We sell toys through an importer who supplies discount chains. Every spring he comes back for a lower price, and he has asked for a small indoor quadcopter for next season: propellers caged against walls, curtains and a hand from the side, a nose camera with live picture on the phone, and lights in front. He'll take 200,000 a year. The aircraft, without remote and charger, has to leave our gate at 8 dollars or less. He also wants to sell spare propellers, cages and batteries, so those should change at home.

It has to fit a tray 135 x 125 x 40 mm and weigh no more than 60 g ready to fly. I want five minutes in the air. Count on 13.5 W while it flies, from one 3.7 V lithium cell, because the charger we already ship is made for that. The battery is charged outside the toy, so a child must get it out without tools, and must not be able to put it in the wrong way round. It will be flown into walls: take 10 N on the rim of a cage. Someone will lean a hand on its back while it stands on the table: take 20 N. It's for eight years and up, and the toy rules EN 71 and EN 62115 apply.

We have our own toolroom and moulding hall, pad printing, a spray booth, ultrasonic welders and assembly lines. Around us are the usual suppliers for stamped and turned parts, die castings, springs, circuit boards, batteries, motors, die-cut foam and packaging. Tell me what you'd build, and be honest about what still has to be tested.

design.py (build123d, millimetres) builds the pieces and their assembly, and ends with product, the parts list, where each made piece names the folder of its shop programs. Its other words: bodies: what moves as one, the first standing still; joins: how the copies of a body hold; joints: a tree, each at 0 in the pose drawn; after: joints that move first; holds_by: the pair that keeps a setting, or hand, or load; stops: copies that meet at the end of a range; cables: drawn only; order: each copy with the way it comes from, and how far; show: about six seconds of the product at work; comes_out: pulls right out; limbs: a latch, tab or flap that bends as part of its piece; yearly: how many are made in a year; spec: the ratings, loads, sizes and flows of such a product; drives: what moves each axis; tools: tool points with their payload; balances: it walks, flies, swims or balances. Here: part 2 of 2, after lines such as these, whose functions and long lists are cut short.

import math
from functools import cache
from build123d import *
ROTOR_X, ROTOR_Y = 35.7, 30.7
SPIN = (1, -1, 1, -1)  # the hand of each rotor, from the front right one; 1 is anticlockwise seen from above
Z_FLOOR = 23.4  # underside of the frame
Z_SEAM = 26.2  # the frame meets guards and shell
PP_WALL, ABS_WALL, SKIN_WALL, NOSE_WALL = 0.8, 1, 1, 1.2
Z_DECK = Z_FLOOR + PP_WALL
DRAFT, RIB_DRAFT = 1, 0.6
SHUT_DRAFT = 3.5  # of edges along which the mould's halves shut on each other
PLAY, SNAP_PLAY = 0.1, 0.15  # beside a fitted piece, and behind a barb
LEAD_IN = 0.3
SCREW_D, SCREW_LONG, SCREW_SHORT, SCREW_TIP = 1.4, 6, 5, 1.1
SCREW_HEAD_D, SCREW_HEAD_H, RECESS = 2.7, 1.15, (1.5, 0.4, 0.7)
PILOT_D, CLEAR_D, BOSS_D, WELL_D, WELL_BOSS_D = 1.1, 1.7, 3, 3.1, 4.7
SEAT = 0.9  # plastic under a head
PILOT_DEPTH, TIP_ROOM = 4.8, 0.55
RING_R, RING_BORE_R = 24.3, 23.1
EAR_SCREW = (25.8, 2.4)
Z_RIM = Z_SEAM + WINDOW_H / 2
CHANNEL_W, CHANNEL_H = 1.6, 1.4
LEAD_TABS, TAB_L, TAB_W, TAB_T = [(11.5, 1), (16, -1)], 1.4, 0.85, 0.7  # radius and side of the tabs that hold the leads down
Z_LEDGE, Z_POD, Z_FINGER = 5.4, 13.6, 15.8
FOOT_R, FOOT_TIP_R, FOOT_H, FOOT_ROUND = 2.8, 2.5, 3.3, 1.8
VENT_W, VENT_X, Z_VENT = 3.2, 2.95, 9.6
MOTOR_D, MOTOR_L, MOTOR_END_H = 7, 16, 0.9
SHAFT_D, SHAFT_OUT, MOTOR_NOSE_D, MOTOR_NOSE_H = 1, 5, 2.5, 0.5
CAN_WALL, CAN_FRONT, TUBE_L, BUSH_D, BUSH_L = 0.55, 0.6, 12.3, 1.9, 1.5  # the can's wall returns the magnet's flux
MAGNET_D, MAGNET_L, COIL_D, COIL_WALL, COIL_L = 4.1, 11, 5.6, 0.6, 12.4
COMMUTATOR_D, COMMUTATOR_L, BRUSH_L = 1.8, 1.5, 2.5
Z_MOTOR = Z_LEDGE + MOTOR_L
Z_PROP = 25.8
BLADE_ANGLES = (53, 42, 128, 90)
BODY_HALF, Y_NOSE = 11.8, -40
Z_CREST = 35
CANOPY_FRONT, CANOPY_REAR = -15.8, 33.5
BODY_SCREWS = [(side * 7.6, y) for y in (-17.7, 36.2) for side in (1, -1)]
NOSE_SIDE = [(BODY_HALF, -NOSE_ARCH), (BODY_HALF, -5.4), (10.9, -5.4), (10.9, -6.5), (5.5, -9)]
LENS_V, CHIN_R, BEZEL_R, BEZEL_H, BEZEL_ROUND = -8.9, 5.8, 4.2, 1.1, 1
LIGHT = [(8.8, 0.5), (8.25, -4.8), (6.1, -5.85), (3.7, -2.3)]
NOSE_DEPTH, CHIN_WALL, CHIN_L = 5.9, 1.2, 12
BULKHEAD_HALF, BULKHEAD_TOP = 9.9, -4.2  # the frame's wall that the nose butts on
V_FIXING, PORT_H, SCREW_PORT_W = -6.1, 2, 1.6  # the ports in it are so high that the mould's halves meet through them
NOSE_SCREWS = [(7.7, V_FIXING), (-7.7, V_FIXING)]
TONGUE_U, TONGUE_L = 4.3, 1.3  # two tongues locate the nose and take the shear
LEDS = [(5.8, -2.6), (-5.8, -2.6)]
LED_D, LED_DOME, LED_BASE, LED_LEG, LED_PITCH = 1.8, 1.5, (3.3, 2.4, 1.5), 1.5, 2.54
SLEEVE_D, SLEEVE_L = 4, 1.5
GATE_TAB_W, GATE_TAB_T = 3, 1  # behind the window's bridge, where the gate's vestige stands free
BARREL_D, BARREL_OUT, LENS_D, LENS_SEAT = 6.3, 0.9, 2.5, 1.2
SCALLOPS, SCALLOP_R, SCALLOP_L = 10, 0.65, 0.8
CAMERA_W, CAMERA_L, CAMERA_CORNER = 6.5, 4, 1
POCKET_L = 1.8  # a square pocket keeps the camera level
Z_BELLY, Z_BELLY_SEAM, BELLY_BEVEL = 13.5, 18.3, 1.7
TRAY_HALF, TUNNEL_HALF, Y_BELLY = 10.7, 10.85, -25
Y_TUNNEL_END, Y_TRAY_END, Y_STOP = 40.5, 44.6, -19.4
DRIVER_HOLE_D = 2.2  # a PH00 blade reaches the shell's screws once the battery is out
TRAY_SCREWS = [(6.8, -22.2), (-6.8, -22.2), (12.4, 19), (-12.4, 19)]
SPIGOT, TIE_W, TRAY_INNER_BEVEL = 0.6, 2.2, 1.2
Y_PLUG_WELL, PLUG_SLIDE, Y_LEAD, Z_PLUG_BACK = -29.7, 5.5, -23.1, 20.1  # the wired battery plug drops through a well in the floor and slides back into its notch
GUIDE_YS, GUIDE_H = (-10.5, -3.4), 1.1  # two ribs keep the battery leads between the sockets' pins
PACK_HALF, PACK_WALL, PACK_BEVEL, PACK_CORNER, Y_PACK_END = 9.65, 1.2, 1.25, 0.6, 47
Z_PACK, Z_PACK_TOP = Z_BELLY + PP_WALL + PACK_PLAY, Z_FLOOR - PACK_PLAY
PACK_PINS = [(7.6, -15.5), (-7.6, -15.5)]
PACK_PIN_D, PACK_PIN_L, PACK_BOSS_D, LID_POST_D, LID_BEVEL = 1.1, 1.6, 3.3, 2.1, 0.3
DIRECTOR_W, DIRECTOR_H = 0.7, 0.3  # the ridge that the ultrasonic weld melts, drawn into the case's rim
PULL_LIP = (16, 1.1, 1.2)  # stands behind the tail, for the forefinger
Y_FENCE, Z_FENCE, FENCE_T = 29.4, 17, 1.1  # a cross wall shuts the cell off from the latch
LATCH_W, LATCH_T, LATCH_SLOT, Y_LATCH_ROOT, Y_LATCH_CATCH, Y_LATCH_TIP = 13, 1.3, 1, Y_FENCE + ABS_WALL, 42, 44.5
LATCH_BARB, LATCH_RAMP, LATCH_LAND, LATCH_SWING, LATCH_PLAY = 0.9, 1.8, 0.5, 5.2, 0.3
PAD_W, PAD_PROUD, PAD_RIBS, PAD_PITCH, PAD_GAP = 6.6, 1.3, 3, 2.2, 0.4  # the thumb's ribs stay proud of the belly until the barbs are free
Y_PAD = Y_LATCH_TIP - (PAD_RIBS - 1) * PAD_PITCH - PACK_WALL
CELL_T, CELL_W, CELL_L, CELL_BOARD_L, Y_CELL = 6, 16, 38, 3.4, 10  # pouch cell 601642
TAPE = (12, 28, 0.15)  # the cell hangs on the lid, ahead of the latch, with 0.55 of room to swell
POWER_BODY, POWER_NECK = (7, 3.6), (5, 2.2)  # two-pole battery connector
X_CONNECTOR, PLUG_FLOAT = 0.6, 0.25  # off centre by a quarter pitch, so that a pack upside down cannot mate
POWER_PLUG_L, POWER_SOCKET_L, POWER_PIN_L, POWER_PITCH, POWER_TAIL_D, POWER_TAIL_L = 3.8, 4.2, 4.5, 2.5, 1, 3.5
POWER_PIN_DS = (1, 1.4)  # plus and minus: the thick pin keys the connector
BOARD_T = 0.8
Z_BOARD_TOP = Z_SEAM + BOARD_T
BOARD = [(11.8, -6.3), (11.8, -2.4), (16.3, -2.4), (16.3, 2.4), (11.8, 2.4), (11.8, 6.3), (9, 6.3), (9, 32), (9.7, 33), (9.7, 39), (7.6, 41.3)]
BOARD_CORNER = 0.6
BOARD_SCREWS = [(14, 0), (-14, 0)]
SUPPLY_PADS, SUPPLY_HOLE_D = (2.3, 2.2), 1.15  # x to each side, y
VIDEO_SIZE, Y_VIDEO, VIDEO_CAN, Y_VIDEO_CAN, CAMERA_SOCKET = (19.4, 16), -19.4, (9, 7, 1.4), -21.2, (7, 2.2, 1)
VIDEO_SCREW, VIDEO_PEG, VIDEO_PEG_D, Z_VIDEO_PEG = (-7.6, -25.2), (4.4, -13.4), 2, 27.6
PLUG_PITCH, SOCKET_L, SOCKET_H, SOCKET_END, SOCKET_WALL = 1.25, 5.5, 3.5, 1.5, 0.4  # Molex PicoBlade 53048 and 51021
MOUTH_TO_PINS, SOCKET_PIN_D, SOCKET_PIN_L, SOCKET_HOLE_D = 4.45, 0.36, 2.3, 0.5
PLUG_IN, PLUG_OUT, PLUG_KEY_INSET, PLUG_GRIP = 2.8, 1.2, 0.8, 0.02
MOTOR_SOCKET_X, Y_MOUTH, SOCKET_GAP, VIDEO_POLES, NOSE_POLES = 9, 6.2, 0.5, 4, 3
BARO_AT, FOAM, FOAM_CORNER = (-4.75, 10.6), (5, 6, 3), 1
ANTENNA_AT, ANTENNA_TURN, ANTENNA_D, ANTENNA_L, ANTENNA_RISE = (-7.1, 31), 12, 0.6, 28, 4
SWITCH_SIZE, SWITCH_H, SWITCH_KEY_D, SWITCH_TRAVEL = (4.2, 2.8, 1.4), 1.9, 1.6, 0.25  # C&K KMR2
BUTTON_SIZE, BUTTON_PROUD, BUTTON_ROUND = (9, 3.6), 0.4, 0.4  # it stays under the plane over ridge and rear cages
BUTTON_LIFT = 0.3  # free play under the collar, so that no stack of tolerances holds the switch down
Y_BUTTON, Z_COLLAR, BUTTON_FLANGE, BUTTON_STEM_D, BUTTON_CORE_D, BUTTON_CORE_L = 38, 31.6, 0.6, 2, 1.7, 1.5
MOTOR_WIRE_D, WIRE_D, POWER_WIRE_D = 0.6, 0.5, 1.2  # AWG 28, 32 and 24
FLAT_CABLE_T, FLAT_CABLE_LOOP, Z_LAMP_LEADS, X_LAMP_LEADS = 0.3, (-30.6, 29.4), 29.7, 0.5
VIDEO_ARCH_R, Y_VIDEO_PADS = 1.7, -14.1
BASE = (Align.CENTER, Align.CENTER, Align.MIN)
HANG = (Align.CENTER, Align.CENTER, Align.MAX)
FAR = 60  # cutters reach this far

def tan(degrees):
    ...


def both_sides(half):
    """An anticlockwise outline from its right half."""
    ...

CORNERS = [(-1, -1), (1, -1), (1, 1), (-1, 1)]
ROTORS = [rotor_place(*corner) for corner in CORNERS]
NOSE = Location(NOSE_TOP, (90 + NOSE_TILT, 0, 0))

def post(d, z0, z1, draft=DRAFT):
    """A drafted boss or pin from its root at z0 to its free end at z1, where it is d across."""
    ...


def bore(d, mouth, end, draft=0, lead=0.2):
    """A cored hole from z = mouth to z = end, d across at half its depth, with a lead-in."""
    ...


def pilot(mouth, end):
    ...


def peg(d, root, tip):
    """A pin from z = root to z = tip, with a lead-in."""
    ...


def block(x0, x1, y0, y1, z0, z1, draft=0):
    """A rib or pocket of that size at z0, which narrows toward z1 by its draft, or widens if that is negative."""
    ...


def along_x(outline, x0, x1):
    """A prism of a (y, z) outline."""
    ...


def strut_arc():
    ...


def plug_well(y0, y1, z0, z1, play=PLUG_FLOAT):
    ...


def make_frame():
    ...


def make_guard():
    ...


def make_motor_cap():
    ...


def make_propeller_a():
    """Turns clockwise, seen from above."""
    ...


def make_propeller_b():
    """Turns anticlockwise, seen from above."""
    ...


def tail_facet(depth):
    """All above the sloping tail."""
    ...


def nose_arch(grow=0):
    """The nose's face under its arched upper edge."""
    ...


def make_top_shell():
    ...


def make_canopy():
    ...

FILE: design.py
def make_power_button():
    """Its origin is the stem's tip, which rests on the switch."""
    foot = Z_BOARD_TOP + SWITCH_H
    flange = Z_COLLAR - BUTTON_LIFT - foot
    with BuildPart() as button:
        with BuildSketch(Plane.XY.offset(flange)):
            SlotOverall(*BUTTON_SIZE)
        extrude(amount=Z_CREST + 1 + BUTTON_LIFT - Z_COLLAR, taper=RIB_DRAFT)
        with Locations((0, -Y_BUTTON, -foot)):
            add(tail_facet(-BUTTON_PROUD), mode=Mode.SUBTRACT)
        fillet(button.faces().sort_by(Axis.Z)[-1].edges(), BUTTON_ROUND)
        with BuildSketch(Plane.XY.offset(flange)):
            SlotOverall(*(size + 2 * BUTTON_FLANGE for size in BUTTON_SIZE))
        extrude(amount=-ABS_WALL)
        add(post(BUTTON_STEM_D, flange - ABS_WALL, 0))
        with GridLocations(BUTTON_SIZE[0] - BUTTON_SIZE[1], 0, 2, 1):
            add(post(BUTTON_CORE_D, flange - ABS_WALL, flange + BUTTON_CORE_L), mode=Mode.SUBTRACT)
    return button.part


# ---------------------------------------------------------------- nose
def nose_outline():
    with BuildSketch() as outline:
        Polygon(*both_sides([(BODY_HALF, 1), *NOSE_SIDE[1:]]), align=None)
        with Locations((0, LENS_V)):
            Circle(CHIN_R)
        add(nose_arch(), mode=Mode.INTERSECT)
    return outline.sketch


def light_outline(grow):
    with BuildSketch() as outline:
        Polygon(*both_sides([(u + way * grow, v - grow) for (u, v), way in zip(LIGHT, (1, 1, 0, -0.5))]), align=None)
        add(nose_arch(), mode=Mode.INTERSECT)
    return outline.sketch


def make_nose():
    back = -NOSE_WALL
    (u0, v0), (u1, v1) = NOSE_SIDE[3:]
    with BuildPart() as chin:  # runs back under the camera to the belly
        with Locations((0, LENS_V)):
            add(post(2 * (CHIN_R - CHIN_L * tan(RIB_DRAFT)), back, back - CHIN_L, RIB_DRAFT))
            add(post(2 * (CHIN_R - CHIN_WALL), back - CHIN_L, back, RIB_DRAFT), mode=Mode.SUBTRACT)
        add(block(-FAR, FAR, LENS_V, FAR, back, -FAR, RIB_DRAFT), mode=Mode.SUBTRACT)
        with Locations(NOSE.inverse()):
            add(block(-FAR, FAR, -FAR, Y_BELLY - 2 * PLAY, 0, Z_FLOOR - PLAY), mode=Mode.INTERSECT)
    with BuildPart() as tongue:
        with Locations((0, V_FIXING, -NOSE_DEPTH)):
            Box(ABS_WALL, PORT_H - 2 * PLAY, TONGUE_L, align=HANG)
        chamfer(tongue.edges().group_by(Axis.Z)[0], LEAD_IN - PLAY)
    with BuildPart() as pocket:
        with BuildSketch(Plane.XY.offset(back)):
            RectangleRounded(CAMERA_W + PLAY, CAMERA_W + PLAY, CAMERA_CORNER)
        extrude(amount=-POCKET_L, taper=-2 * DRAFT)
    with BuildPart() as nose:
        extrude(nose_outline(), amount=back, dir=(0, 0, 1))
        with Locations((0, LENS_V, 0)):
            Cone(CHIN_R - PLAY, BEZEL_R, BEZEL_H, align=BASE)
        fillet(nose.edges().group_by(Axis.Z)[-1], BEZEL_ROUND)
        extrude(light_outline(PLAY), amount=back, dir=(0, 0, 1), mode=Mode.SUBTRACT)
        add(chin.part)
        with BuildSketch(Plane.XY.offset(back)):  # cheeks
            Polygon((u0, v0), (u1, v1), (u1 - 0.8, v1 + PLAY), (u1 - 0.8, v1 + NOSE_WALL - 0.2), (u0, v0 + NOSE_WALL + PLAY), align=None)
            mirror(about=Plane.YZ)
        extrude(amount=NOSE_DEPTH - NOSE_WALL, dir=(0, 0, -1), taper=RIB_DRAFT)
        with GridLocations(2 * TONGUE_U, 0, 2, 1):
            add(block(-ABS_WALL / 2 - PLAY, ABS_WALL / 2 + PLAY, LENS_V - PLAY, V_FIXING + PORT_H / 2, back, -NOSE_DEPTH, RIB_DRAFT))
            add(tongue.part)
        with Locations((0, LENS_V)):
            add(post(2 * (CHIN_R - CHIN_WALL / 2), back, back - POCKET_L))
            add(pocket.part, mode=Mode.SUBTRACT)
        with Locations(*NOSE_SCREWS):
            add(post(BOSS_D, back, -NOSE_DEPTH))
            add(pilot(-NOSE_DEPTH, SCREW_SHORT - SEAT - NOSE_DEPTH + TIP_ROOM), mode=Mode.SUBTRACT)
        with Locations((0, LENS_V, 0)):
            add(bore(BARREL_D + 2 * PLAY, back, BEZEL_H, lead=PLAY / 5), mode=Mode.SUBTRACT)
    return nose.part


def gate_tab(v0, v1, height=SLEEVE_L):
    """A bar along v that stands on the window's back."""
    with BuildPart() as tab:
        with BuildSketch(Plane.XZ.offset(-v0)):
            with Locations((0, -NOSE_WALL)):
                Trapezoid(GATE_TAB_W, height, 90 - SHUT_DRAFT, rotation=180, align=(Align.CENTER, Align.MIN))
        extrude(amount=v1 - v0, dir=(0, 1, 0))
    return tab.part


def make_light_window():
    back, bridge = -NOSE_WALL, LIGHT[-1][1]
    with BuildPart() as window:
        extrude(light_outline(0), amount=back, dir=(0, 0, 1))
        add(gate_tab(bridge, bridge + GATE_TAB_T))
        with Locations(*LEDS):
            add(post(SLEEVE_D, back, back - SLEEVE_L))
            add(bore(LED_D + 1.5 * PLAY, back - SLEEVE_L, back), mode=Mode.SUBTRACT)
    return window.part


# ---------------------------------------------------------------- belly tray and battery case
def connector_notch(y, play):
    with BuildPart() as notch:
        with Locations((X_CONNECTOR, y, Z_BELLY_SEAM)):
            Box(POWER_NECK[0] + 2 * play, 2 * ABS_WALL, POWER_NECK[1] + 2 * play)
    return notch.part


def trough(half, y0, y1, z, bevel):
    """A drafted tub from the belly's seam to the height z, with its two long edges there bevelled."""
    with BuildPart() as tub:
        add(block(-half, half, y0, y1, Z_BELLY_SEAM, z, RIB_DRAFT))
        chamfer(tub.edges().filter_by(Axis.Y).group_by(Axis.Z)[0 if z < Z_BELLY_SEAM else -1], bevel)
    return tub.part


def make_belly_tray():
    inner, floor, bevel = TRAY_HALF - PP_WALL, Z_BELLY + PP_WALL, TRAY_INNER_BEVEL
    seat = Z_BELLY_SEAM - SPIGOT - SEAT
    with BuildPart() as tray:
        add(trough(TRAY_HALF, Y_BELLY, Y_TRAY_END, Z_BELLY, BELLY_BEVEL))
        add(trough(inner, Y_STOP, Y_PACK_END, floor, bevel), mode=Mode.SUBTRACT)
        add(trough(inner, Y_BELLY + PP_WALL, Y_STOP - PP_WALL, floor, bevel), mode=Mode.SUBTRACT)
        add(plug_well(Y_BELLY, Y_BELLY + PP_WALL, Z_BELLY_SEAM, Z_PLUG_BACK, 0))  # backs the plug against the pack's push
        add(connector_notch(Y_STOP - PP_WALL / 2, PLUG_FLOAT), mode=Mode.SUBTRACT)
        with Locations(*TRAY_SCREWS[:2]):
            add(post(WELL_BOSS_D, floor - PLAY, Z_BELLY_SEAM))
            add(post(WELL_D, Z_BELLY, seat), mode=Mode.SUBTRACT)
        with Locations(*TRAY_SCREWS[2:]):
            add(post(WELL_BOSS_D, Z_BELLY_SEAM, seat))
        with Locations(*TRAY_SCREWS):
            add(bore(BOSS_D + 3 * PLAY, Z_BELLY_SEAM, Z_BELLY_SEAM - SPIGOT), mode=Mode.SUBTRACT)
            Cylinder(CLEAR_D / 2, FAR, mode=Mode.SUBTRACT)
        with BuildSketch(Plane.XY.offset(Z_BELLY)):  # a window for the latch's barbs, open to the rear for its thumb pad
            with Locations((0, Y_LATCH_CATCH + LATCH_PLAY)):
                Rectangle(LATCH_W + 2 * LEAD_IN, Y_LATCH_CATCH + LATCH_PLAY + PAD_GAP - Y_PAD, align=(Align.CENTER, Align.MAX))
                Rectangle(PAD_W + 2 * PAD_GAP, Y_PACK_END - Y_LATCH_CATCH, align=(Align.CENTER, Align.MIN))
        extrude(amount=PP_WALL, mode=Mode.SUBTRACT)
        with Locations(*BODY_SCREWS):
            Cylinder(DRIVER_HOLE_D / 2, Z_BELLY_SEAM, align=BASE, mode=Mode.SUBTRACT)
    return tray.part


def case_half(z, bevel, boss_d):
    """One half of the battery case, from its seam to the height z."""
    floor = z + math.copysign(ABS_WALL, Z_BELLY_SEAM - z)
    back = Y_STOP + PACK_WALL + POWER_SOCKET_L + 2 * PLAY
    corner = PACK_CORNER / math.sqrt(2)
    with BuildPart() as half:
        add(trough(PACK_HALF, Y_STOP, Y_PACK_END, z, bevel))
        with Locations(*[Location((side * PACK_HALF, y, 0), (0, 0, 45)) for side in (1, -1) for y in (Y_STOP, Y_PACK_END)]):
            add(block(-corner, corner, -corner, corner, Z_BELLY_SEAM, z, -RIB_DRAFT), mode=Mode.SUBTRACT)
        with Locations(Location((0, Y_STOP, z), (45, 0, 0))):  # leads the pack into its tunnel
            Box(FAR, 2 * LEAD_IN, 2 * LEAD_IN, mode=Mode.SUBTRACT)
        add(trough(PACK_HALF - PACK_WALL, Y_STOP + PACK_WALL, Y_PACK_END - PACK_WALL, floor, max(bevel - ABS_WALL * 0.6, 0.2)), mode=Mode.SUBTRACT)
        add(connector_notch(Y_STOP + PACK_WALL / 2, PLAY / 2), mode=Mode.SUBTRACT)
        rib_top = Z_BELLY_SEAM + math.copysign(POWER_TAIL_D / 2 + LEAD_IN, z - Z_BELLY_SEAM)  # backs the socket; its tails pass between the halves
        add(block(X_CONNECTOR - POWER_BODY[0] / 2, X_CONNECTOR + POWER_BODY[0] / 2, back, back + ABS_WALL, rib_top, floor, -RIB_DRAFT))
        with Locations(*PACK_PINS):
            add(post(boss_d, floor, Z_BELLY_SEAM))
    return half.part


def latch_slot(z0, z1):
    with BuildPart() as slot:
        with BuildSketch(Plane.XY.offset(z0)):
            with Locations((0, Y_LATCH_ROOT)):
                Rectangle(LATCH_W + 2 * LATCH_SLOT, Y_LATCH_TIP + LATCH_SLOT - Y_LATCH_ROOT, align=(Align.CENTER, Align.MIN))
                Rectangle(LATCH_W, Y_LATCH_TIP - Y_LATCH_ROOT, align=(Align.CENTER, Align.MIN), mode=Mode.SUBTRACT)
        extrude(amount=z1 - z0)
    return slot.part


def make_battery_case():
    half, tip, fence = LATCH_W / 2, Z_PACK - LATCH_BARB, PACK_HALF - PACK_WALL / 2
    barb = [(Y_LATCH_CATCH, Z_PACK), (Y_LATCH_CATCH, tip), (Y_LATCH_CATCH - LATCH_LAND, tip), (Y_LATCH_CATCH - LATCH_LAND - LATCH_RAMP, Z_PACK)]
    with BuildPart() as case:
        add(case_half(Z_PACK, PACK_BEVEL, PACK_BOSS_D))
        with Locations(*PACK_PINS):
            add(bore(PACK_PIN_D + 2 * PLAY, Z_BELLY_SEAM, Z_BELLY_SEAM - PACK_PIN_L - TIP_ROOM), mode=Mode.SUBTRACT)
        add(block(-half, half, Y_FENCE, Y_LATCH_TIP, Z_PACK, Z_PACK + LATCH_T))  # the latch's tongue
        add(block(-fence, fence, Y_LATCH_ROOT - FENCE_T, Y_LATCH_ROOT, Z_PACK + ABS_WALL, Z_FENCE))
        add(latch_slot(Z_PACK, Z_FENCE), mode=Mode.SUBTRACT)
        for side in (1, -1):
            add(along_x(barb, *sorted((side * (PAD_W / 2 + 2 * PAD_GAP + PLAY * 2), side * half))))
        with Locations(*[(0, Y_LATCH_TIP - k * PAD_PITCH) for k in range(PAD_RIBS)]):
            add(block(-PAD_W / 2, PAD_W / 2, -PACK_WALL, 0, Z_PACK, Z_BELLY - PAD_PROUD, RIB_DRAFT))
    return case.part


def energy_director():
    """A ridge round the middle of the lid's rim."""
    with BuildPart() as ridge:
        with BuildSketch(Plane.XY.offset(Z_BELLY_SEAM)):
            with Locations((0, (Y_STOP + Y_PACK_END) / 2)):
                for side, mode in ((1, Mode.ADD), (-1, Mode.SUBTRACT)):
                    RectangleRounded(*(size - PACK_WALL + side * DIRECTOR_W for size in (2 * PACK_HALF, Y_PACK_END - Y_STOP)), PACK_CORNER * 1.5 + side * DIRECTOR_W / 2, mode=mode)
        extrude(amount=-DIRECTOR_H, taper=45)
        add(connector_notch(Y_STOP + PACK_WALL / 2, PLAY / 2), mode=Mode.SUBTRACT)
    return ridge.part


def make_battery_lid():
    roof, inner, (lip_w, lip_t, lip_h) = Z_PACK_TOP - ABS_WALL, PACK_HALF - PACK_WALL, PULL_LIP
    stop = Z_PACK + LATCH_T + (Y_LATCH_CATCH + ABS_WALL / 2 - Y_LATCH_ROOT) * tan(LATCH_SWING)
    with BuildPart() as lid:
        add(case_half(Z_PACK_TOP, LID_BEVEL, LID_POST_D))
        add(energy_director())
        with Locations(*PACK_PINS):
            add(peg(PACK_PIN_D, Z_BELLY_SEAM, Z_BELLY_SEAM - PACK_PIN_L))
        add(block(-inner - LEAD_IN, inner + LEAD_IN, Y_FENCE, Y_LATCH_ROOT, Z_BELLY_SEAM, roof, -RIB_DRAFT))
        add(block(PLAY - inner, inner - PLAY, Y_FENCE, Y_LATCH_ROOT, Z_BELLY_SEAM, Z_FENCE + LEAD_IN, 3 * DRAFT))  # the cross wall dips into the case and locates the rear
        add(block(-PAD_W / 2, PAD_W / 2, Y_LATCH_CATCH - ABS_WALL / 2, Y_LATCH_CATCH + ABS_WALL / 2, stop, roof, -RIB_DRAFT))  # takes the thumb's force
        add(block(-lip_w / 2, lip_w / 2, Y_PACK_END - PLAY - lip_t, Y_PACK_END - PLAY, Z_PACK_TOP, Z_PACK_TOP + lip_h, DRAFT))
    return lid.part


# ---------------------------------------------------------------- flight board and its foam
def board_outline():
    with BuildSketch() as outline:
        Polygon(*both_sides(BOARD), align=None)
        fillet(outline.vertices(), BOARD_CORNER)
    return outline.sketch


BOARD_HOLES = [*BOARD_SCREWS, *BODY_SCREWS[2:]]


def make_flight_board():
    with BuildPart() as board:
        extrude(board_outline(), amount=BOARD_T, dir=(0, 0, 1))
        with Locations(*BOARD_HOLES):
            Hole(CLEAR_D / 2)
        for socket, poles in [*[(place, 2) for place in MOTOR_SOCKETS], (VIDEO_SOCKET, VIDEO_POLES), (NOSE_SOCKET, NOSE_POLES)]:
            with Locations(Pos(0, 0, -Z_BOARD_TOP) * socket * Pos(0, MOUTH_TO_PINS)), GridLocations(PLUG_PITCH, 0, poles, 1):
                Hole(SOCKET_HOLE_D / 2)
        with Locations((0, SUPPLY_PADS[1])), GridLocations(2 * SUPPLY_PADS[0], 0, 2, 1):
            Hole(SUPPLY_HOLE_D / 2)
        with Locations(ANTENNA_AT):
            Hole(ANTENNA_D / 2)
    return board.part


def make_barometer_foam():
    with BuildPart() as foam:
        with BuildSketch():
            RectangleRounded(*FOAM[:2], FOAM_CORNER)
        extrude(amount=FOAM[2])
    return foam.part


# ---------------------------------------------------------------- bought parts
def make_screw(length):
    """Pan-head tapping screw with a cross recess."""
    r = SCREW_D / 2
    with BuildPart() as screw:
        with BuildSketch(Plane.XZ) as section:
            Polygon((0, -length), (0.15, -length), (r, SCREW_TIP - length), (r, 0), (SCREW_HEAD_D / 2, 0), (SCREW_HEAD_D / 2, SCREW_HEAD_H), (0, SCREW_HEAD_H), align=None)
            fillet(section.vertices().group_by(Axis.Y)[-1].sort_by(Axis.X)[-1], 0.5)
        revolve(axis=Axis.Z)
        with BuildSketch(Plane.XY.offset(SCREW_HEAD_H)):
            for angle in (0, 90):
                Rectangle(*RECESS[:2], rotation=angle)
        extrude(amount=-RECESS[2], mode=Mode.SUBTRACT)
    return screw.part


def sleeve(outer, inner, top, length):
    with BuildPart() as tube:
        with BuildSketch(Plane.XY.offset(top)):
            Circle(outer / 2)
            Circle(inner / 2, mode=Mode.SUBTRACT)
        extrude(amount=-length)
    return tube.part


def make_motor_can():
    """The front face lies on z = 0; the central tube carries bushes and magnet."""
    length = MOTOR_L - MOTOR_END_H
    with BuildPart() as can:
        Cylinder(MOTOR_D / 2, length, align=HANG)
        fillet(can.edges().group_by(Axis.Z)[-1], 0.4)
        with Locations((0, 0, -CAN_FRONT)):
            Cylinder(MOTOR_D / 2 - CAN_WALL, length, align=HANG, mode=Mode.SUBTRACT)
        with Locations((0, 0, MOTOR_NOSE_H)):
            Cylinder(MOTOR_NOSE_D / 2, MOTOR_NOSE_H + TUBE_L, align=HANG)
        Hole(BUSH_D / 2)
    return can.part


def make_motor_bush():
    return sleeve(BUSH_D, SHAFT_D + 0.04, 0, BUSH_L)


def make_motor_magnet():
    return sleeve(MAGNET_D, MOTOR_NOSE_D, MAGNET_L - TUBE_L, MAGNET_L)


def make_motor_end_cap(hand):
    """Closes the can and carries the two brushes, which trail on the commutator as it turns with that hand."""
    bore_d, floor = MOTOR_D - 2 * CAN_WALL, MOTOR_END_H - MOTOR_L
    with BuildPart() as cap:
        with Locations((0, 0, floor)):
            Cylinder(MOTOR_D / 2, MOTOR_END_H, align=HANG)
        add(sleeve(bore_d, bore_d - 1.2, floor + 1.1, 1.1))
        with Locations((0, 0, floor + 0.4)), PolarLocations(COMMUTATOR_D / 2 + 0.02, 2):
            Box(0.15, BRUSH_L, 0.5, align=(Align.MIN, Align.MAX if hand > 0 else Align.MIN, Align.MIN))
    return cap.part


def make_motor_rotor():
    """Shaft, cup coil and commutator."""
    end = MOTOR_END_H - MOTOR_L + 0.05
    with BuildPart() as rotor:
        with Locations((0, 0, end)):
            Cylinder(SHAFT_D / 2, SHAFT_OUT - end, align=BASE)
        chamfer(rotor.edges().group_by(Axis.Z)[-1], 0.1)
        with Locations((0, 0, end + 0.2)):
            Cylinder(COMMUTATOR_D / 2, -TUBE_L - 0.05 - end - 0.2, align=BASE)
        with Locations((0, 0, end + COMMUTATOR_L)):
            Cylinder(COIL_D / 2, 0.6, align=BASE)
        add(sleeve(COIL_D, COIL_D - 2 * COIL_WALL, end + COMMUTATOR_L + COIL_L, COIL_L))
    return rotor.part


def make_camera():
    """The holder's shoulder lies on z = 0; the barrel has notches for the focusing key."""
    front = NOSE_WALL + BARREL_OUT
    with BuildPart() as camera:
        with BuildSketch():
            RectangleRounded(CAMERA_W, CAMERA_W, CAMERA_CORNER)
        extrude(amount=-CAMERA_L)
        Cylinder(BARREL_D / 2, front, align=BASE)
        with Locations((0, 0, front)):
            with PolarLocations(BARREL_D / 2 + 0.2, SCALLOPS):
                Cylinder(SCALLOP_R, SCALLOP_L, align=HANG, mode=Mode.SUBTRACT)
            Cone(LENS_D / 2, LENS_D / 2 + 0.3, 0.4, align=HANG, mode=Mode.SUBTRACT)
            Cylinder(LENS_D / 2, LENS_SEAT, align=HANG, mode=Mode.SUBTRACT)
    return camera.part


def make_camera_lens():
    seat = NOSE_WALL + BARREL_OUT - LENS_SEAT
    with BuildPart() as lens:
        with BuildSketch(Plane.XZ):
            with BuildLine():
                Polyline((0, seat + 1.1), (0, seat), (LENS_D / 2, seat), (LENS_D / 2, seat + 0.8))
                TangentArc((0, seat + 1.1), (LENS_D / 2, seat + 0.8), tangent=(1, 0))
            make_face()
        revolve(axis=Axis.Z)
    return lens.part


def make_video_board():
    with BuildPart() as board:
        with BuildSketch():
            with Locations((0, Y_VIDEO)):
                RectangleRounded(*VIDEO_SIZE, 1)
            with Locations(*BODY_SCREWS[:2], VIDEO_SCREW):
                Circle(CLEAR_D / 2, mode=Mode.SUBTRACT)
            with Locations(VIDEO_PEG):
                Circle(VIDEO_PEG_D / 2 + PLAY, mode=Mode.SUBTRACT)
        extrude(amount=BOARD_T)
        with Locations((0, Y_VIDEO_CAN, BOARD_T)):
            Box(*VIDEO_CAN, align=BASE)  # radio under its shield
        with Locations((0, Y_VIDEO - VIDEO_SIZE[1] / 2, BOARD_T)):
            Box(*CAMERA_SOCKET, align=(Align.CENTER, Align.MIN, Align.MIN))  # socket of the camera's flat cable
    return board.part


def make_led():
    with BuildPart() as led:
        Cylinder(LED_D / 2, LED_DOME, align=BASE)
        fillet(led.edges().group_by(Axis.Z)[-1], 0.8)
        Box(*LED_BASE, align=HANG)
        with Locations((0, 0, -LED_BASE[2])), GridLocations(LED_PITCH, 0, 2, 1):
            Box(0.5, 0.5, LED_LEG, align=HANG)
    return led.part


def socket_width(poles):
    return (poles - 1) * PLUG_PITCH + 2 * SOCKET_END


def plug_body(poles, y0, y1, tight=0):
    """The plug's section with its key."""
    half = socket_width(poles) / 2 - SOCKET_WALL + tight
    with BuildPart() as body:
        add(block(-half, half, y0, y1, SOCKET_WALL, SOCKET_H - 2 * SOCKET_WALL))
        add(block(PLUG_KEY_INSET - half, half - PLUG_KEY_INSET, y0, y1, SOCKET_WALL, SOCKET_H - SOCKET_WALL))
    return body.part


def make_socket(poles):
    """Stands on z = 0, its mouth at the origin facing -y."""
    with BuildPart() as socket:
        Box(socket_width(poles), SOCKET_L, SOCKET_H, align=(Align.CENTER, Align.MIN, Align.MIN))
        add(plug_body(poles, 0, PLUG_IN), mode=Mode.SUBTRACT)
        with Locations((0, MOUTH_TO_PINS)), GridLocations(PLUG_PITCH, 0, poles, 1):
            Cylinder(SOCKET_PIN_D / 2, SOCKET_PIN_L, align=HANG)
    return socket.part


def make_plug(poles):
    return plug_body(poles, -PLUG_OUT, PLUG_IN, PLUG_GRIP)


def make_switch():
    with BuildPart() as switch:
        Box(*SWITCH_SIZE, align=BASE)
        with Locations((0, 0, SWITCH_SIZE[2])):
            Cylinder(SWITCH_KEY_D / 2 + 0.03, 0.6 + SWITCH_TRAVEL, align=HANG, mode=Mode.SUBTRACT)
    return switch.part


def make_switch_key():
    with BuildPart() as key:
        with Locations((0, 0, SWITCH_H)):
            Cylinder(SWITCH_KEY_D / 2, SWITCH_H - SWITCH_SIZE[2] + 0.6, align=HANG)
    return key.part


def make_antenna():
    """A quarter-wave wire that rises from its pad and runs forward."""
    with BuildPart() as wire:
        with BuildLine(Plane.YZ):
            FilletPolyline((0, 0), (0, ANTENNA_RISE), (-ANTENNA_L, ANTENNA_RISE), radius=2)
        with BuildSketch():
            Circle(ANTENNA_D / 2)
        sweep()
        Cylinder(ANTENNA_D / 2 - PLAY, BOARD_T + LEAD_IN, align=HANG)  # the bared end
    return wire.part


def make_cell():
    with BuildPart() as cell:
        Box(CELL_W, CELL_L, CELL_T, align=BASE)
        fillet(cell.edges().filter_by(Axis.Y), 0.3 * CELL_T)
    return cell.part


def make_cell_board():
    with BuildPart() as board:
        with Locations((0, -(CELL_L + CELL_BOARD_L) / 2, CELL_T / 2)):
            Box(CELL_W - 2, CELL_BOARD_L, 3.6)
        fillet(board.faces().sort_by(Axis.Y)[0].edges(), 0.5)
        with Locations(*[CELL.inverse() * CONNECTOR * pole for pole in POWER_POLES]):
            Cylinder(POWER_TAIL_D / 2 + PLAY / 2, PACK_WALL + POWER_SOCKET_L + POWER_TAIL_L + 2 * LEAD_IN, align=BASE, mode=Mode.SUBTRACT)
    return board.part


def make_cell_tape():
    with BuildPart() as tape:
        Box(*TAPE, align=BASE)
    return tape.part


def connector_half(way, neck, length):
    """A neck from the mating face at y = 0, and the body behind it."""
    with BuildPart() as half:
        for (w, h), end in ((POWER_NECK, neck + 1), (POWER_BODY, neck + length)):
            add(block(-w / 2, w / 2, way * neck * (end > neck + 1), way * end, -h / 2, h / 2))
    return half.part


POWER_POLES = [Location((side * POWER_PITCH / 2, 0, 0), (-90, 0, 0)) for side in (1, -1)]


def make_battery_plug():
    with BuildPart() as plug:
        add(connector_half(-1, PP_WALL + PLAY / 2, POWER_PLUG_L))
        for pole, diameter in zip(POWER_POLES, POWER_PIN_DS):
            with Locations(pole):
                add(peg(diameter, 0, POWER_PIN_L))
    return plug.part


def make_battery_socket():
    with BuildPart() as socket:
        add(connector_half(1, PACK_WALL + PLAY / 2, POWER_SOCKET_L))
        for pole, diameter in zip(POWER_POLES, POWER_PIN_DS):
            with Locations(pole):
                add(bore(diameter + 0.02, 0, POWER_PIN_L + LEAD_IN), mode=Mode.SUBTRACT)
    return socket.part


def make_socket_tail():
    """The end of a sleeve, soldered into the cell's protection board."""
    back = PACK_WALL + PLAY / 2 + POWER_SOCKET_L
    return peg(POWER_TAIL_D, back, back + POWER_TAIL_L)


# ---------------------------------------------------------------- places
MOTORS = [place * Pos(0, 0, Z_MOTOR) for place in ROTORS]
BUSH_SEATS = [Pos(0, 0, z) for z in (MOTOR_NOSE_H, BUSH_L - TUBE_L)]
PROPS = [Location((sx * ROTOR_X, sy * ROTOR_Y, Z_PROP), (0, 0, angle)) for (sx, sy), angle in zip(CORNERS, BLADE_ANGLES)]
MOTOR_SOCKETS = [Location((sx * MOTOR_SOCKET_X, sy * Y_MOUTH, Z_BOARD_TOP), (0, 0, 90 + 90 * sy)) for sx, sy in CORNERS]
VIDEO_SOCKET = Pos(-(socket_width(NOSE_POLES) + SOCKET_GAP) / 2, -Y_MOUTH, Z_BOARD_TOP)
NOSE_SOCKET = Pos((socket_width(VIDEO_POLES) + SOCKET_GAP) / 2, -Y_MOUTH, Z_BOARD_TOP)
CAMERA = NOSE * Pos(0, LENS_V, -NOSE_WALL)
LED_PLACES = [NOSE * Pos(u, v, -NOSE_WALL - SLEEVE_L) for u, v in LEDS]
CELL = Pos(0, Y_CELL, Z_PACK_TOP - ABS_WALL - TAPE[2] - CELL_T)
CONNECTOR = Pos(X_CONNECTOR, Y_STOP, Z_BELLY_SEAM)
SWITCH = Pos(0, Y_BUTTON, Z_BOARD_TOP)
UPWARD = Rot(180, 0, 0)  # a screw driven from below

if __name__ == "__main__":
    guard, cap, prop_a, prop_b = make_guard(), make_motor_cap(), make_propeller_a(), make_propeller_b()
    can, bush, magnet, rotor = make_motor_can(), make_motor_bush(), make_motor_magnet(), make_motor_rotor()
    end_cap, clockwise_end_cap = make_motor_end_cap(1), make_motor_end_cap(-1)
    long_screw, short_screw, led = make_screw(SCREW_LONG), make_screw(SCREW_SHORT), make_led()
    motor_socket, motor_plug, socket_tail = make_socket(2), make_plug(2), make_socket_tail()
    assembly = Compound(children=[
        Location() * make_frame(),  # Frame-1
        *[place * guard for place in ROTORS],  # Guard
        *[place * cap for place in ROTORS],  # Motor cap
        *[place * prop_a for place in PROPS[1::2]],  # Propeller A
        *[place * prop_b for place in PROPS[::2]],  # Propeller B
        Location() * make_top_shell(),  # Top shell-1
        Location() * make_canopy(),  # Canopy-1
        SWITCH * Pos(0, 0, SWITCH_H) * make_power_button(),  # Power button-1
        NOSE * make_nose(),  # Nose-1
        NOSE * make_light_window(),  # Light window-1
        Location() * make_belly_tray(),  # Belly tray-1
        Location() * make_battery_case(),  # Battery case-1
        Location() * make_battery_lid(),  # Battery lid-1
        Pos(0, 0, Z_SEAM) * make_flight_board(),  # Flight board-1
        Pos(*BARO_AT, Z_BOARD_TOP) * make_barometer_foam(),  # Barometer foam-1
        *[place * can for place in MOTORS[::2]],  # Motor can
        *[place * seat * bush for place in MOTORS[::2] for seat in BUSH_SEATS],  # Motor bush
        *[place * magnet for place in MOTORS[::2]],  # Motor magnet
        *[place * end_cap for place in MOTORS[::2]],  # Motor end cap
        *[place * rotor for place in MOTORS[::2]],  # Motor rotor
        *[place * can for place in MOTORS[1::2]],  # Clockwise motor can
        *[place * seat * bush for place in MOTORS[1::2] for seat in BUSH_SEATS],  # Clockwise motor bush
        *[place * magnet for place in MOTORS[1::2]],  # Clockwise motor magnet
        *[place * clockwise_end_cap for place in MOTORS[1::2]],  # Clockwise motor end cap
        *[place * rotor for place in MOTORS[1::2]],  # Clockwise motor rotor
        CAMERA * make_camera(),  # Camera-1
        CAMERA * make_camera_lens(),  # Camera lens-1
        Pos(0, 0, Z_SEAM) * make_video_board(),  # Video board-1
        *[place * led for place in LED_PLACES],  # LED
        *[place * motor_socket for place in MOTOR_SOCKETS],  # Motor socket
        *[place * motor_plug for place in MOTOR_SOCKETS],  # Motor plug
        NOSE_SOCKET * make_socket(NOSE_POLES),  # Nose socket-1
        NOSE_SOCKET * make_plug(NOSE_POLES),  # Nose plug-1
        VIDEO_SOCKET * make_socket(VIDEO_POLES),  # Video socket-1
        VIDEO_SOCKET * make_plug(VIDEO_POLES),  # Video plug-1
        SWITCH * make_switch(),  # Power switch-1
        SWITCH * make_switch_key(),  # Power switch key-1
        Location((*ANTENNA_AT, Z_BOARD_TOP), (0, 0, ANTENNA_TURN)) * make_antenna(),  # Antenna-1
        CELL * make_cell(),  # Cell-1
        CELL * make_cell_board(),  # Cell protection board-1
        CELL * Pos(0, 0, CELL_T) * make_cell_tape(),  # Cell tape-1
        CONNECTOR * make_battery_plug(),  # Battery plug-1
        CONNECTOR * make_battery_socket(),  # Battery socket-1
        *[CONNECTOR * pole * socket_tail for pole in POWER_POLES],  # Battery socket tail
        *[Pos(x, y, Z_SEAM - SEAT) * UPWARD * long_screw for x, y in BODY_SCREWS],  # Long screw
        *[place * Pos(*EAR_SCREW, Z_FLOOR) * UPWARD * short_screw for place in ROTORS],  # Short screw
        *[Pos(x, y, Z_BELLY_SEAM - SPIGOT - SEAT) * UPWARD * short_screw for x, y in TRAY_SCREWS],  # Short screw
        *[NOSE * Pos(u, v, -NOSE_DEPTH - SEAT) * UPWARD * short_screw for u, v in NOSE_SCREWS],  # Short screw
        *[Pos(x, y, Z_BOARD_TOP) * short_screw for x, y in (*BOARD_SCREWS, VIDEO_SCREW)],  # Short screw
    ])

# ---------------------------------------------------------------- wiring
def way(place, *stations, body="frame"):
    """Cable stations, each a point and a direction in the coordinates of that place."""
    turn = Location((0, 0, 0), place.orientation)
    return [[body, list((place * Pos(*at)).position), list((turn * Pos(*heading)).position.normalized())] for at, heading in stations]


def motor_lead(place, socket, side):
    """From the end cap round the hollow foot, up the slit, along the strut and through the ring to its plug."""
    y = side * (MOTOR_WIRE_D / 2 + 0.03)
    arc = strut_arc()
    sunk = (CHANNEL_H + TAB_T) / 2
    along = [(arc @ t + Vector((arc % t).Z * sunk, y, -(arc % t).X * sunk), arc % t) for t in (0.13, 0.3, 0.5, 0.7, 0.85)]
    slit = MOTOR_D / 2 + MOTOR_WIRE_D / 2 + 0.2
    return [
        *way(place, ((0.6, y, Z_LEDGE), (0, 0, -1)), (((0.6 + slit) / 2, y, FOOT_H + 0.45), (1, 0, 0)), ((slit, y, Z_LEDGE), (0, 0, 1)), ((slit, y, Z_VENT - 0.5), (0, 0, 1)),
             *along, ((RING_BORE_R - 0.6, y, Z_DECK + 0.1), (1, 0, 1)), ((RING_R + 0.8, y, Z_DECK + 0.8), (1, 0, 0)), ((RING_R + 4.6, y, Z_DECK + 0.8), (1, 0, 0.25))),
        *way(socket, ((-side * PLUG_PITCH / 2, -PLUG_OUT, SOCKET_H / 2), (0, 1, 0))),
    ]


def pole_x(socket, poles, k):
    return socket.position.X + (k - (poles - 1) / 2) * PLUG_PITCH


def plug_tail(x):
    return (x, -Y_MOUTH - PLUG_OUT, Z_BOARD_TOP + SOCKET_H / 2), (0, -1, 0)


def led_leg(lamp, leg, heading=(0, 0, 1)):
    return way(LED_PLACES[lamp], ((leg * LED_PITCH / 2, 0, -LED_BASE[2] - LED_LEG), heading))


def led_lead(k, lamp, leg):
    """Gathered between the canopy's front catches, then over the video board to a leg of its lamp."""
    x = X_LAMP_LEADS + (k - 1) * (WIRE_D + PLAY / 2)
    return [*way(Pos(), plug_tail(pole_x(NOSE_SOCKET, NOSE_POLES, k)), *[((x, y, Z_LAMP_LEADS), (0, -1, 0)) for y in (CANOPY_FRONT + 1, Y_VIDEO)]), *led_leg(lamp, leg)]


def led_link():
    """Joins the lamps' cathodes, over the camera's cable."""
    return [*led_leg(1, 1, (1, 0.5, -0.5)), *way(NOSE, ((0, LEDS[0][1] + 1, -NOSE_DEPTH - SEAT), (1, 0, 0))), *led_leg(0, -1, (1, -0.5, 0.5))]


def video_lead(k):
    """An arch from the plug to the video board's pads, with slack for the plug's travel."""
    x = pole_x(VIDEO_SOCKET, VIDEO_POLES, k)
    top = (x, Y_VIDEO_PADS + VIDEO_ARCH_R, Z_LAMP_LEADS + VIDEO_ARCH_R)
    return way(Pos(), plug_tail(x), (top, (0, -1, 0)), *[((x, Y_VIDEO_PADS, z), (0, 0, -1)) for z in (Z_LAMP_LEADS, Z_BOARD_TOP)])


def camera_cable():
    """A slack loop over the bulkhead."""
    mouth = (0, Y_VIDEO - VIDEO_SIZE[1] / 2, Z_BOARD_TOP + CAMERA_SOCKET[2] / 2)
    return [*way(CAMERA, ((0, CAMERA_W / 2, 0.4 - CAMERA_L), (0, 1, 0))), *way(NOSE, ((0, BULKHEAD_TOP + 0.9, -NOSE_DEPTH), (0, 0.4, -1))),
            *way(Pos(), ((0, *FLAT_CABLE_LOOP), (0, 1, 0)), (mouth, (0, 1, 0)))]


def battery_lead(side):
    """Up the well, along the deck and between the two ribs to its hole in the board."""
    x, top = X_CONNECTOR + side * POWER_PITCH / 2, Z_BELLY_SEAM + POWER_BODY[1] / 2
    paired, z = X_CONNECTOR + side * (POWER_WIRE_D + PLAY / 2) / 2, Z_DECK + POWER_WIRE_D / 2 + PLAY / 2
    return way(Pos(), ((x, Y_LEAD, top), (0, 0, 1)), ((x, Y_LEAD + PLAY, Z_FLOOR - 1.4), (0, 0.1, 1)), ((x, Y_STOP + 0.2, z + 0.4), (0, 1, 0)),
               *[((paired, y, z), (0, 1, 0)) for y in (GUIDE_YS[0] - 2, MOUTH_TO_PINS - Y_MOUTH)], ((side * SUPPLY_PADS[0], SUPPLY_PADS[1], Z_SEAM), (side * 0.6, 0.8, 1)))


def copies(name, count):
    return [f"{name}-{k}" for k in range(1, count + 1)]


ROTOR_NAMES = ["front right rotor", "front left rotor", "rear left rotor", "rear right rotor"]
PROP_NAMES = ["Propeller B-1", "Propeller A-1", "Propeller B-2", "Propeller A-2"]
LEAD_COLOURS = {1: ("white", "black"), -1: ("red", "blue")}  # plus and minus
MOTOR_NAMES = {1: "Motor", -1: "Clockwise motor"}
MOTOR_TYPES = {hand: f"brushed coreless drone motor type 716, {turning}, 19000 rpm/V winding of 0.5 ohm, magnet N42H, 3.7 V, 2 A, 70000 rpm, shaft 1" for hand, turning in ((1, "anticlockwise"), (-1, "clockwise"))}
MOTOR_PARTS = {
    "can": {"material": "steel, nickel plated", "finish": "nickel", "grams": 1.5},
    "bush": {"material": "sintered bronze", "finish": "bronze", "grams": 0.02},
    "magnet": {"material": "neodymium magnet", "finish": "nickel", "grams": 0.65},
    "end cap": {"material": "PA6", "finish": "#2f7fc8 plastic", "grams": 0.06},
    "rotor": {"material": "steel shaft, copper coil", "finish": "copper", "grams": 0.6},
}
CELL_NAME = "lithium polymer pouch cell 601642, 3.7 V, 320 mAh, 30 C, with 10 A protection board and thermistor cut-off"
CAMERA_NAME = "camera module VGA, 6.5 x 6.5, with lens and flat cable"
SWITCH_NAME = "tactile switch C&K KMR2, 4.2 x 2.8 x 1.9, 2 N"
PACK_SOCKET_NAME = "keyed battery connector, 2 gold sleeves 1 and 1.4 mm, 9 A, female half with solder tails"
PACK_SOCKET = ["Battery socket-1", *copies("Battery socket tail", 2)]
BATTERY = ["Battery case-1", "Battery lid-1", "Cell-1", "Cell protection board-1", "Cell tape-1", *PACK_SOCKET]
UP, DOWN, FORWARD = [0, 0, 1], [0, 0, -1], list(Plane(NOSE).z_dir)
BACKWARD = [-c for c in FORWARD]


def tapping_screw(length):
    return {"bought": f"TAPPING {SCREW_D}x{length}", "finish": "blackened steel"}


def motor_part(part, k):
    """That part's copy in the motor of rotor k, counted from 0."""
    return f"{MOTOR_NAMES[SPIN[k]]} {part}-{k // 2 + 1}"


def motor_copies(k):
    bushes = copies(f"{MOTOR_NAMES[SPIN[k]]} bush", 4)[k // 2 * 2:][:2]
    return [*[motor_part(part, k) for part in MOTOR_PARTS if part != "bush"], *bushes]


product = {
    "name": "Mini quadcopter with caged propellers",
    "yearly": 200000,
    "pieces": {
        "Frame": {"folder": "frame", "material": "PP", "finish": "black plastic"},
        "Guard": {"folder": "guard", "material": "PP", "finish": "black plastic"},
        "Motor cap": {"folder": "motor_cap", "material": "PP", "finish": "black plastic"},
        "Propeller A": {"folder": "propeller_a", "material": "PP", "finish": "#f4551e plastic"},
        "Propeller B": {"folder": "propeller_b", "material": "PP", "finish": "#f4551e plastic"},
        "Top shell": {"folder": "top_shell", "material": "ABS", "finish": "black plastic"},
        "Canopy": {"folder": "canopy", "material": "ABS", "finish": "#f7852f plastic"},
        "Power button": {"folder": "power_button", "material": "ABS", "finish": "black plastic"},
        "Nose": {"folder": "nose", "material": "ABS", "finish": "black plastic"},
        "Light window": {"folder": "light_window", "material": "PC", "finish": "#8a9097 plastic"},
        "Belly tray": {"folder": "belly_tray", "material": "PP", "finish": "black plastic"},
        "Battery case": {"folder": "battery_case", "material": "ABS", "finish": "black plastic"},
        "Battery lid": {"folder": "battery_lid", "material": "ABS", "finish": "black plastic"},
        "Flight board": {"folder": "flight_board", "material": "FR4", "finish": "green"},
        "Barometer foam": {"folder": "barometer_foam", "material": "foam", "finish": "dark grey foam"},
        **{f"{name} {part}": {"bought": MOTOR_TYPES[hand], **data} for hand, name in MOTOR_NAMES.items() for part, data in MOTOR_PARTS.items()},
        "Camera": {"bought": CAMERA_NAME, "material": "PC", "finish": "black plastic", "grams": 0.5},
        "Camera lens": {"bought": CAMERA_NAME, "material": "glass", "finish": "#b01832 plastic", "grams": 0.01},
        "Video board": {"bought": "Wi-Fi video module 2.4 GHz, 3.7 V 0.7 W, with chip antenna and serial port", "material": "FR4", "finish": "#1d4f8c plastic", "grams": 1.5},
        "LED": {"bought": "LED 1.8 mm, white, 3 V 10 mA", "material": "epoxy", "finish": "clear", "grams": 0.05},
        "Motor socket": {"bought": "board socket Molex PicoBlade 53048-0210, 2 poles, 2 A", "material": "PA6", "finish": "white plastic", "grams": 0.08},
        "Motor plug": {"bought": "cable plug Molex PicoBlade 51021-0200, 2 poles, 2 A", "material": "PA6", "finish": "white plastic", "grams": 0.04},
        "Nose socket": {"bought": "board socket Molex PicoBlade 53048-0310, 3 poles, 1 A", "material": "PA6", "finish": "white plastic", "grams": 0.11},
        "Nose plug": {"bought": "cable plug Molex PicoBlade 51021-0300, 3 poles, 1 A", "material": "PA6", "finish": "white plastic", "grams": 0.055},
        "Video socket": {"bought": "board socket Molex PicoBlade 53048-0410, 4 poles, 1 A", "material": "PA6", "finish": "white plastic", "grams": 0.14},
        "Video plug": {"bought": "cable plug Molex PicoBlade 51021-0400, 4 poles, 1 A", "material": "PA6", "finish": "white plastic", "grams": 0.07},
        "Power switch": {"bought": SWITCH_NAME, "material": "PA6", "finish": "steel", "grams": 0.04},
        "Power switch key": {"bought": SWITCH_NAME, "material": "PA6", "finish": "black plastic", "grams": 0.003},
        "Antenna": {"bought": "insulated wire 0.6, 32 long, as 2.4 GHz aerial", "material": "copper wire in pvc", "finish": "white plastic", "grams": 0.03},
        "Cell": {"bought": CELL_NAME, "material": "foil pouch, lithium polymer", "finish": "silver foil", "grams": 8},
        "Cell protection board": {"bought": CELL_NAME, "material": "circuit board under polyimide tape", "finish": "yellow tape", "grams": 0.4},
        "Cell tape": {"bought": "double-sided tape 12 x 28 x 0.15", "material": "PET", "finish": "white plastic", "grams": 0.05},
        "Battery plug": {"bought": "keyed battery connector, 2 gold pins 1 and 1.4 mm, 9 A, male half", "material": "PA6", "finish": "white plastic", "grams": 0.25},
        "Battery socket": {"bought": PACK_SOCKET_NAME, "material": "PA6", "finish": "white plastic", "grams": 0.25},
        "Battery socket tail": {"bought": PACK_SOCKET_NAME, "material": "brass, gold plated", "finish": "gold", "grams": 0.02},
        "Long screw": tapping_screw(SCREW_LONG),
        "Short screw": tapping_screw(SCREW_SHORT),
    },
    "bodies": {
        "frame": ["Frame-1"],
        **{name: [motor_part("rotor", k), prop] for k, (name, prop) in enumerate(zip(ROTOR_NAMES, PROP_NAMES))},
        "button": ["Power button-1", "Power switch key-1"],  # the key goes down with the button, but does not follow its free lift
        "battery": BATTERY,
    },
    "joins": [
        *[[motor_part("can", k), seat, "press"] for k, cap in enumerate(copies("Motor cap", 4)) for seat in ("Frame-1", cap)],
        *[[f"Motor cap-{k}", "Frame-1", "snap"] for k in range(1, 5)],
        *[[f"Guard-{k}", "Frame-1", "press"] for k in range(1, 5)],
        *[[prop, motor_part("rotor", k), "press"] for k, prop in enumerate(PROP_NAMES)],
        *[[f"Motor socket-{k}", "Flight board-1", "solder"] for k in range(1, 5)],
        *[[f"Motor plug-{k}", f"Motor socket-{k}", "press"] for k in range(1, 5)],  # the plugs hold by a friction lock and pull off by hand
        *[[name, "Flight board-1", "solder"] for name in ("Nose socket-1", "Video socket-1", "Power switch-1", "Antenna-1")],
        *[[f"{name} plug-1", f"{name} socket-1", "press"] for name in ("Nose", "Video")],  # friction lock
        ["Barometer foam-1", "Flight board-1", "glue"],  # round its rim only: the sensor's port stays open
        ["Canopy-1", "Top shell-1", "snap"],
        *[[name, "Nose-1", "glue"] for name in ("Camera-1", "Light window-1")],
        *[[name, "Light window-1", "glue"] for name in copies("LED", 2)],
        ["Battery lid-1", "Battery case-1", "weld"],  # ultrasonic, on the lid's energy director
        *[[tail, "Cell protection board-1", "solder"] for tail in PACK_SOCKET[1:]],
        ["Cell tape-1", "Battery lid-1", "glue"],
        ["Cell-1", "Cell tape-1", "glue"],
    ],
    "joints": [
        *[{"name": name, "type": "hinge", "on": "frame", "moves": name, "at": list(place.position), "axis": [0, 0, spin]} for name, place, spin in zip(ROTOR_NAMES, PROPS, SPIN)],
        {"name": "power button", "type": "slide", "on": "frame", "moves": "button", "at": [0, Y_BUTTON, Z_COLLAR], "axis": DOWN, "range": [-BUTTON_LIFT, SWITCH_TRAVEL], "holds_by": ["Power switch key-1", "Power switch-1"]},
        {"name": "battery", "type": "slide", "on": "frame", "moves": "battery", "at": [0, Y_CELL, Z_BELLY_SEAM], "axis": [0, 1, 0], "range": [0, Y_TRAY_END - Y_STOP + 1], "comes_out": True,
         "after": {"battery latch": LATCH_SWING}, "holds_by": ["Battery case-1", "Belly tray-1"]},
    ],
    "limbs": [{"name": "battery latch", "of": "Battery case-1", "at": [0, Y_LATCH_ROOT, Z_PACK + LATCH_T / 2], "axis": [1, 0, 0], "range": [0, LATCH_SWING],
               "box": [[-(LATCH_W + LATCH_SLOT) / 2, Y_LATCH_ROOT, Z_BELLY - PAD_PROUD - PLAY], [(LATCH_W + LATCH_SLOT) / 2, Y_LATCH_TIP + LATCH_SLOT / 2, Z_PACK + LATCH_T + PLAY]]}],
    "stops": [
        {"joint": "power button", "at": -BUTTON_LIFT, "between": ["Power button-1", "Top shell-1"]},
        {"joint": "power button", "at": SWITCH_TRAVEL, "between": ["Power switch key-1", "Power switch-1"]},
        {"joint": "battery", "at": 0, "between": ["Battery case-1", "Belly tray-1"]},
        {"joint": "battery latch", "at": LATCH_SWING, "between": ["battery latch", "Battery lid-1"]},
    ],
    # Direct drive, 0.5 mN m per ampere, 0.5 ohm; the speed is that without load. Hover asks 0.55 mN m at 33000 rpm and three quarters of the throttle.
    # Behind 0.1 ohm of cell, leads and switch, full throttle lifts, with the cages on, 91 g on a fresh pack, 76 g at 3.7 V (41000 rpm) and 70 g at 3.5 V. These are worked out, not measured, and leave out what the guards' inner and outer rings take.
    "drives": [{"joint": name, "by": [motor_part("can", k), motor_part("rotor", k)], "rated": 0.00075, "peak": 0.0009, "speed": 70000 * 6} for k, name in enumerate(ROTOR_NAMES)],
    "tools": [{"on": "Camera-1", "at": list((NOSE * Pos(0, LENS_V, BARREL_OUT)).position), "payload_kg": 0}],
    "balances": True,
    # BAT, 3.7 V, 3.6 A in hover and 8.4 A at most: cell and its protection board > battery socket and plug > two leads > J1 on the flight board.
    # The pack is charged outside, through its keyed socket.
    # VSYS, 3.7 V, the same current: from BAT through the main MOSFET Q5. The button turns Q5 on, and controller U1 holds it on through Q6;
    # at a press of one second, or after two minutes without flight, its program lets go, which cuts all four motors and the video board.
    # +3V0, 3.0 V, 50 mA: regulator U5, fed from BAT and enabled by VSYS, for controller U1, gyro U2 and barometer U3 (I2C), radio U4 (SPI) and current amplifier U6.
    # Motors, 1.2 A each in hover and 2 A at most: VSYS and low-side MOSFETs Q1 to Q4 > sockets J2 to J5, plus on pin 1 > a pair of leads along each inner strut.
    # A blocked rotor would draw 6 A. U1 reads the current at shunt R16 through amplifier U6 (0.2 V an ampere), and stops all motors within 0.1 s once it is 1 A over what the throttles call for.
    # Nose lamps, 2 x 10 mA through Q7: VSYS > socket J6 > three leads, and a link between the cathodes.
    # Video board, 0.2 A: VSYS and U1's serial port > socket J8 > four leads; the camera hangs on the video board by its flat cable.
    "cables": [
        *[{"d": MOTOR_WIRE_D, "finish": f"{colour} plastic", "through": motor_lead(place, socket, side)}
          for place, socket, spin in zip(ROTORS, MOTOR_SOCKETS, SPIN) for side, colour in zip((1, -1), LEAD_COLOURS[spin])],
        *[{"d": WIRE_D, "finish": f"{colour} plastic", "through": led_lead(k, lamp, leg)} for k, (lamp, leg, colour) in enumerate(((1, -1, "yellow"), (0, -1, "green"), (0, 1, "yellow")))],
        {"d": WIRE_D, "finish": "green plastic", "through": led_link()},
        *[{"d": WIRE_D, "finish": f"{colour} plastic", "through": video_lead(k)} for k, colour in enumerate(("white", "blue", "black", "red"))],
        {"d": FLAT_CABLE_T, "finish": "#c8801e plastic", "through": camera_cable()},
        *[{"d": POWER_WIRE_D, "finish": f"{colour} plastic", "through": battery_lead(side)} for side, colour in ((1, "red"), (-1, "black"))],
    ],
    "order": [
        {"group": "nose", "steps": [
            {"put": ["Nose-1"]},
            {"put": ["Light window-1"], "from": list(Plane(NOSE).y_dir), "travel": 8},
            {"put": copies("LED", 2), "from": BACKWARD, "travel": 8},
            {"put": ["Camera-1", "Camera lens-1"], "from": BACKWARD, "travel": 16}]},
        {"group": "board", "steps": [
            {"put": ["Flight board-1"]},
            {"put": [*copies("Motor socket", 4), "Nose socket-1", "Video socket-1", "Barometer foam-1"], "from": UP, "travel": 6},
            {"put": ["Power switch-1", "Power switch key-1"], "from": UP, "travel": 6},
            {"put": ["Antenna-1"], "from": UP, "travel": 6}]},
        {"group": "chassis", "steps": [
            {"put": ["Frame-1"]},
            *[{"put": motor_copies(k), "from": UP, "travel": 25} for k in range(4)],
            {"put": copies("Motor cap", 4), "from": UP, "travel": 20},
            {"put": PROP_NAMES, "from": UP, "travel": 10},
            {"put": ["Battery plug-1"], "path": [[0, -PLUG_SLIDE, 0], [0, 0, 14]]},  # already on the board's leads, which stay upright in the well
            {"put": ["@board"], "from": UP, "travel": 10},
            {"put": ["Short screw-11", "Short screw-12"], "from": UP, "travel": 8},
            {"put": ["@nose"], "from": FORWARD, "travel": 20},
            {"put": ["Short screw-9", "Short screw-10"], "from": BACKWARD, "travel": 8},
            {"put": ["Video board-1"], "from": UP, "travel": 8},  # takes the camera's cable; the lamps' leads are laid over it afterwards
            {"put": ["Short screw-13"], "from": UP, "travel": 8},
            {"put": ["Motor plug-1", "Motor plug-2", "Nose plug-1", "Video plug-1"], "path": [[0, -3.5, 0], [0, 0, 10]]},
            {"put": ["Motor plug-3", "Motor plug-4"], "path": [[0, 3.5, 0], [0, 0, 10]]}]},
        {"put": ["Top shell-1"]},
        {"put": ["Canopy-1"], "from": UP, "travel": 10},  # the front hooks go in first, and only the long rear ones spring
        {"put": ["Power button-1"], "from": DOWN, "travel": 12},  # from here on the shell lies on its back, so that the button rests on its flange
        {"put": ["@chassis"], "from": DOWN, "travel": 15},
        {"put": copies("Long screw", 4), "from": DOWN, "travel": 14},
        {"put": ["Belly tray-1"], "from": DOWN, "travel": 10},
        {"put": copies("Short screw", 8)[4:], "from": DOWN, "travel": 10},
        {"put": copies("Guard", 4), "from": UP, "travel": 14},
        {"put": copies("Short screw", 4), "from": DOWN, "travel": 10},
        {"group": "cell", "steps": [
            {"put": ["Cell-1", "Cell protection board-1"]},
            {"put": PACK_SOCKET, "from": [0, -1, 0], "travel": 5}]},
        {"group": "pack", "steps": [
            {"put": ["Battery lid-1"]},
            {"put": ["Cell tape-1"], "from": DOWN, "travel": 8},
            {"put": ["@cell"], "from": DOWN, "travel": 10},
            {"put": ["Battery case-1"], "from": DOWN, "travel": 10}]},
        {"put": ["@pack"], "from": [0, 1, 0], "travel": 70},
    ],
    "show": [
        {"move": {"power button": SWITCH_TRAVEL}, "seconds": 0.4},
        {"move": {"power button": 0}, "light": True, "seconds": 0.4},
        {"move": {name: 720 for name in ROTOR_NAMES}, "seconds": 1.4},
        {"move": {name: 2880 for name in ROTOR_NAMES}, "seconds": 2, "steady": True},
        {"move": {name: 4680 + 360 * spin for name, spin in zip(ROTOR_NAMES, SPIN)}, "seconds": 1.8, "steady": True},
    ],
    "spec": {"size": [120, 110, None], "grams": 51, "volts": 3.7, "watts": 13.5, "run_hours": 0.085,
             "loads": [{"on": "Canopy-1", "newtons": 20, "way": DOWN},  # a hand on its back
                       {"on": "Guard-1", "newtons": 10, "way": [1, 0, 0], "at": [-ROTOR_X - RING_R, -ROTOR_Y, Z_RIM]}]},  # flown into a wall
}
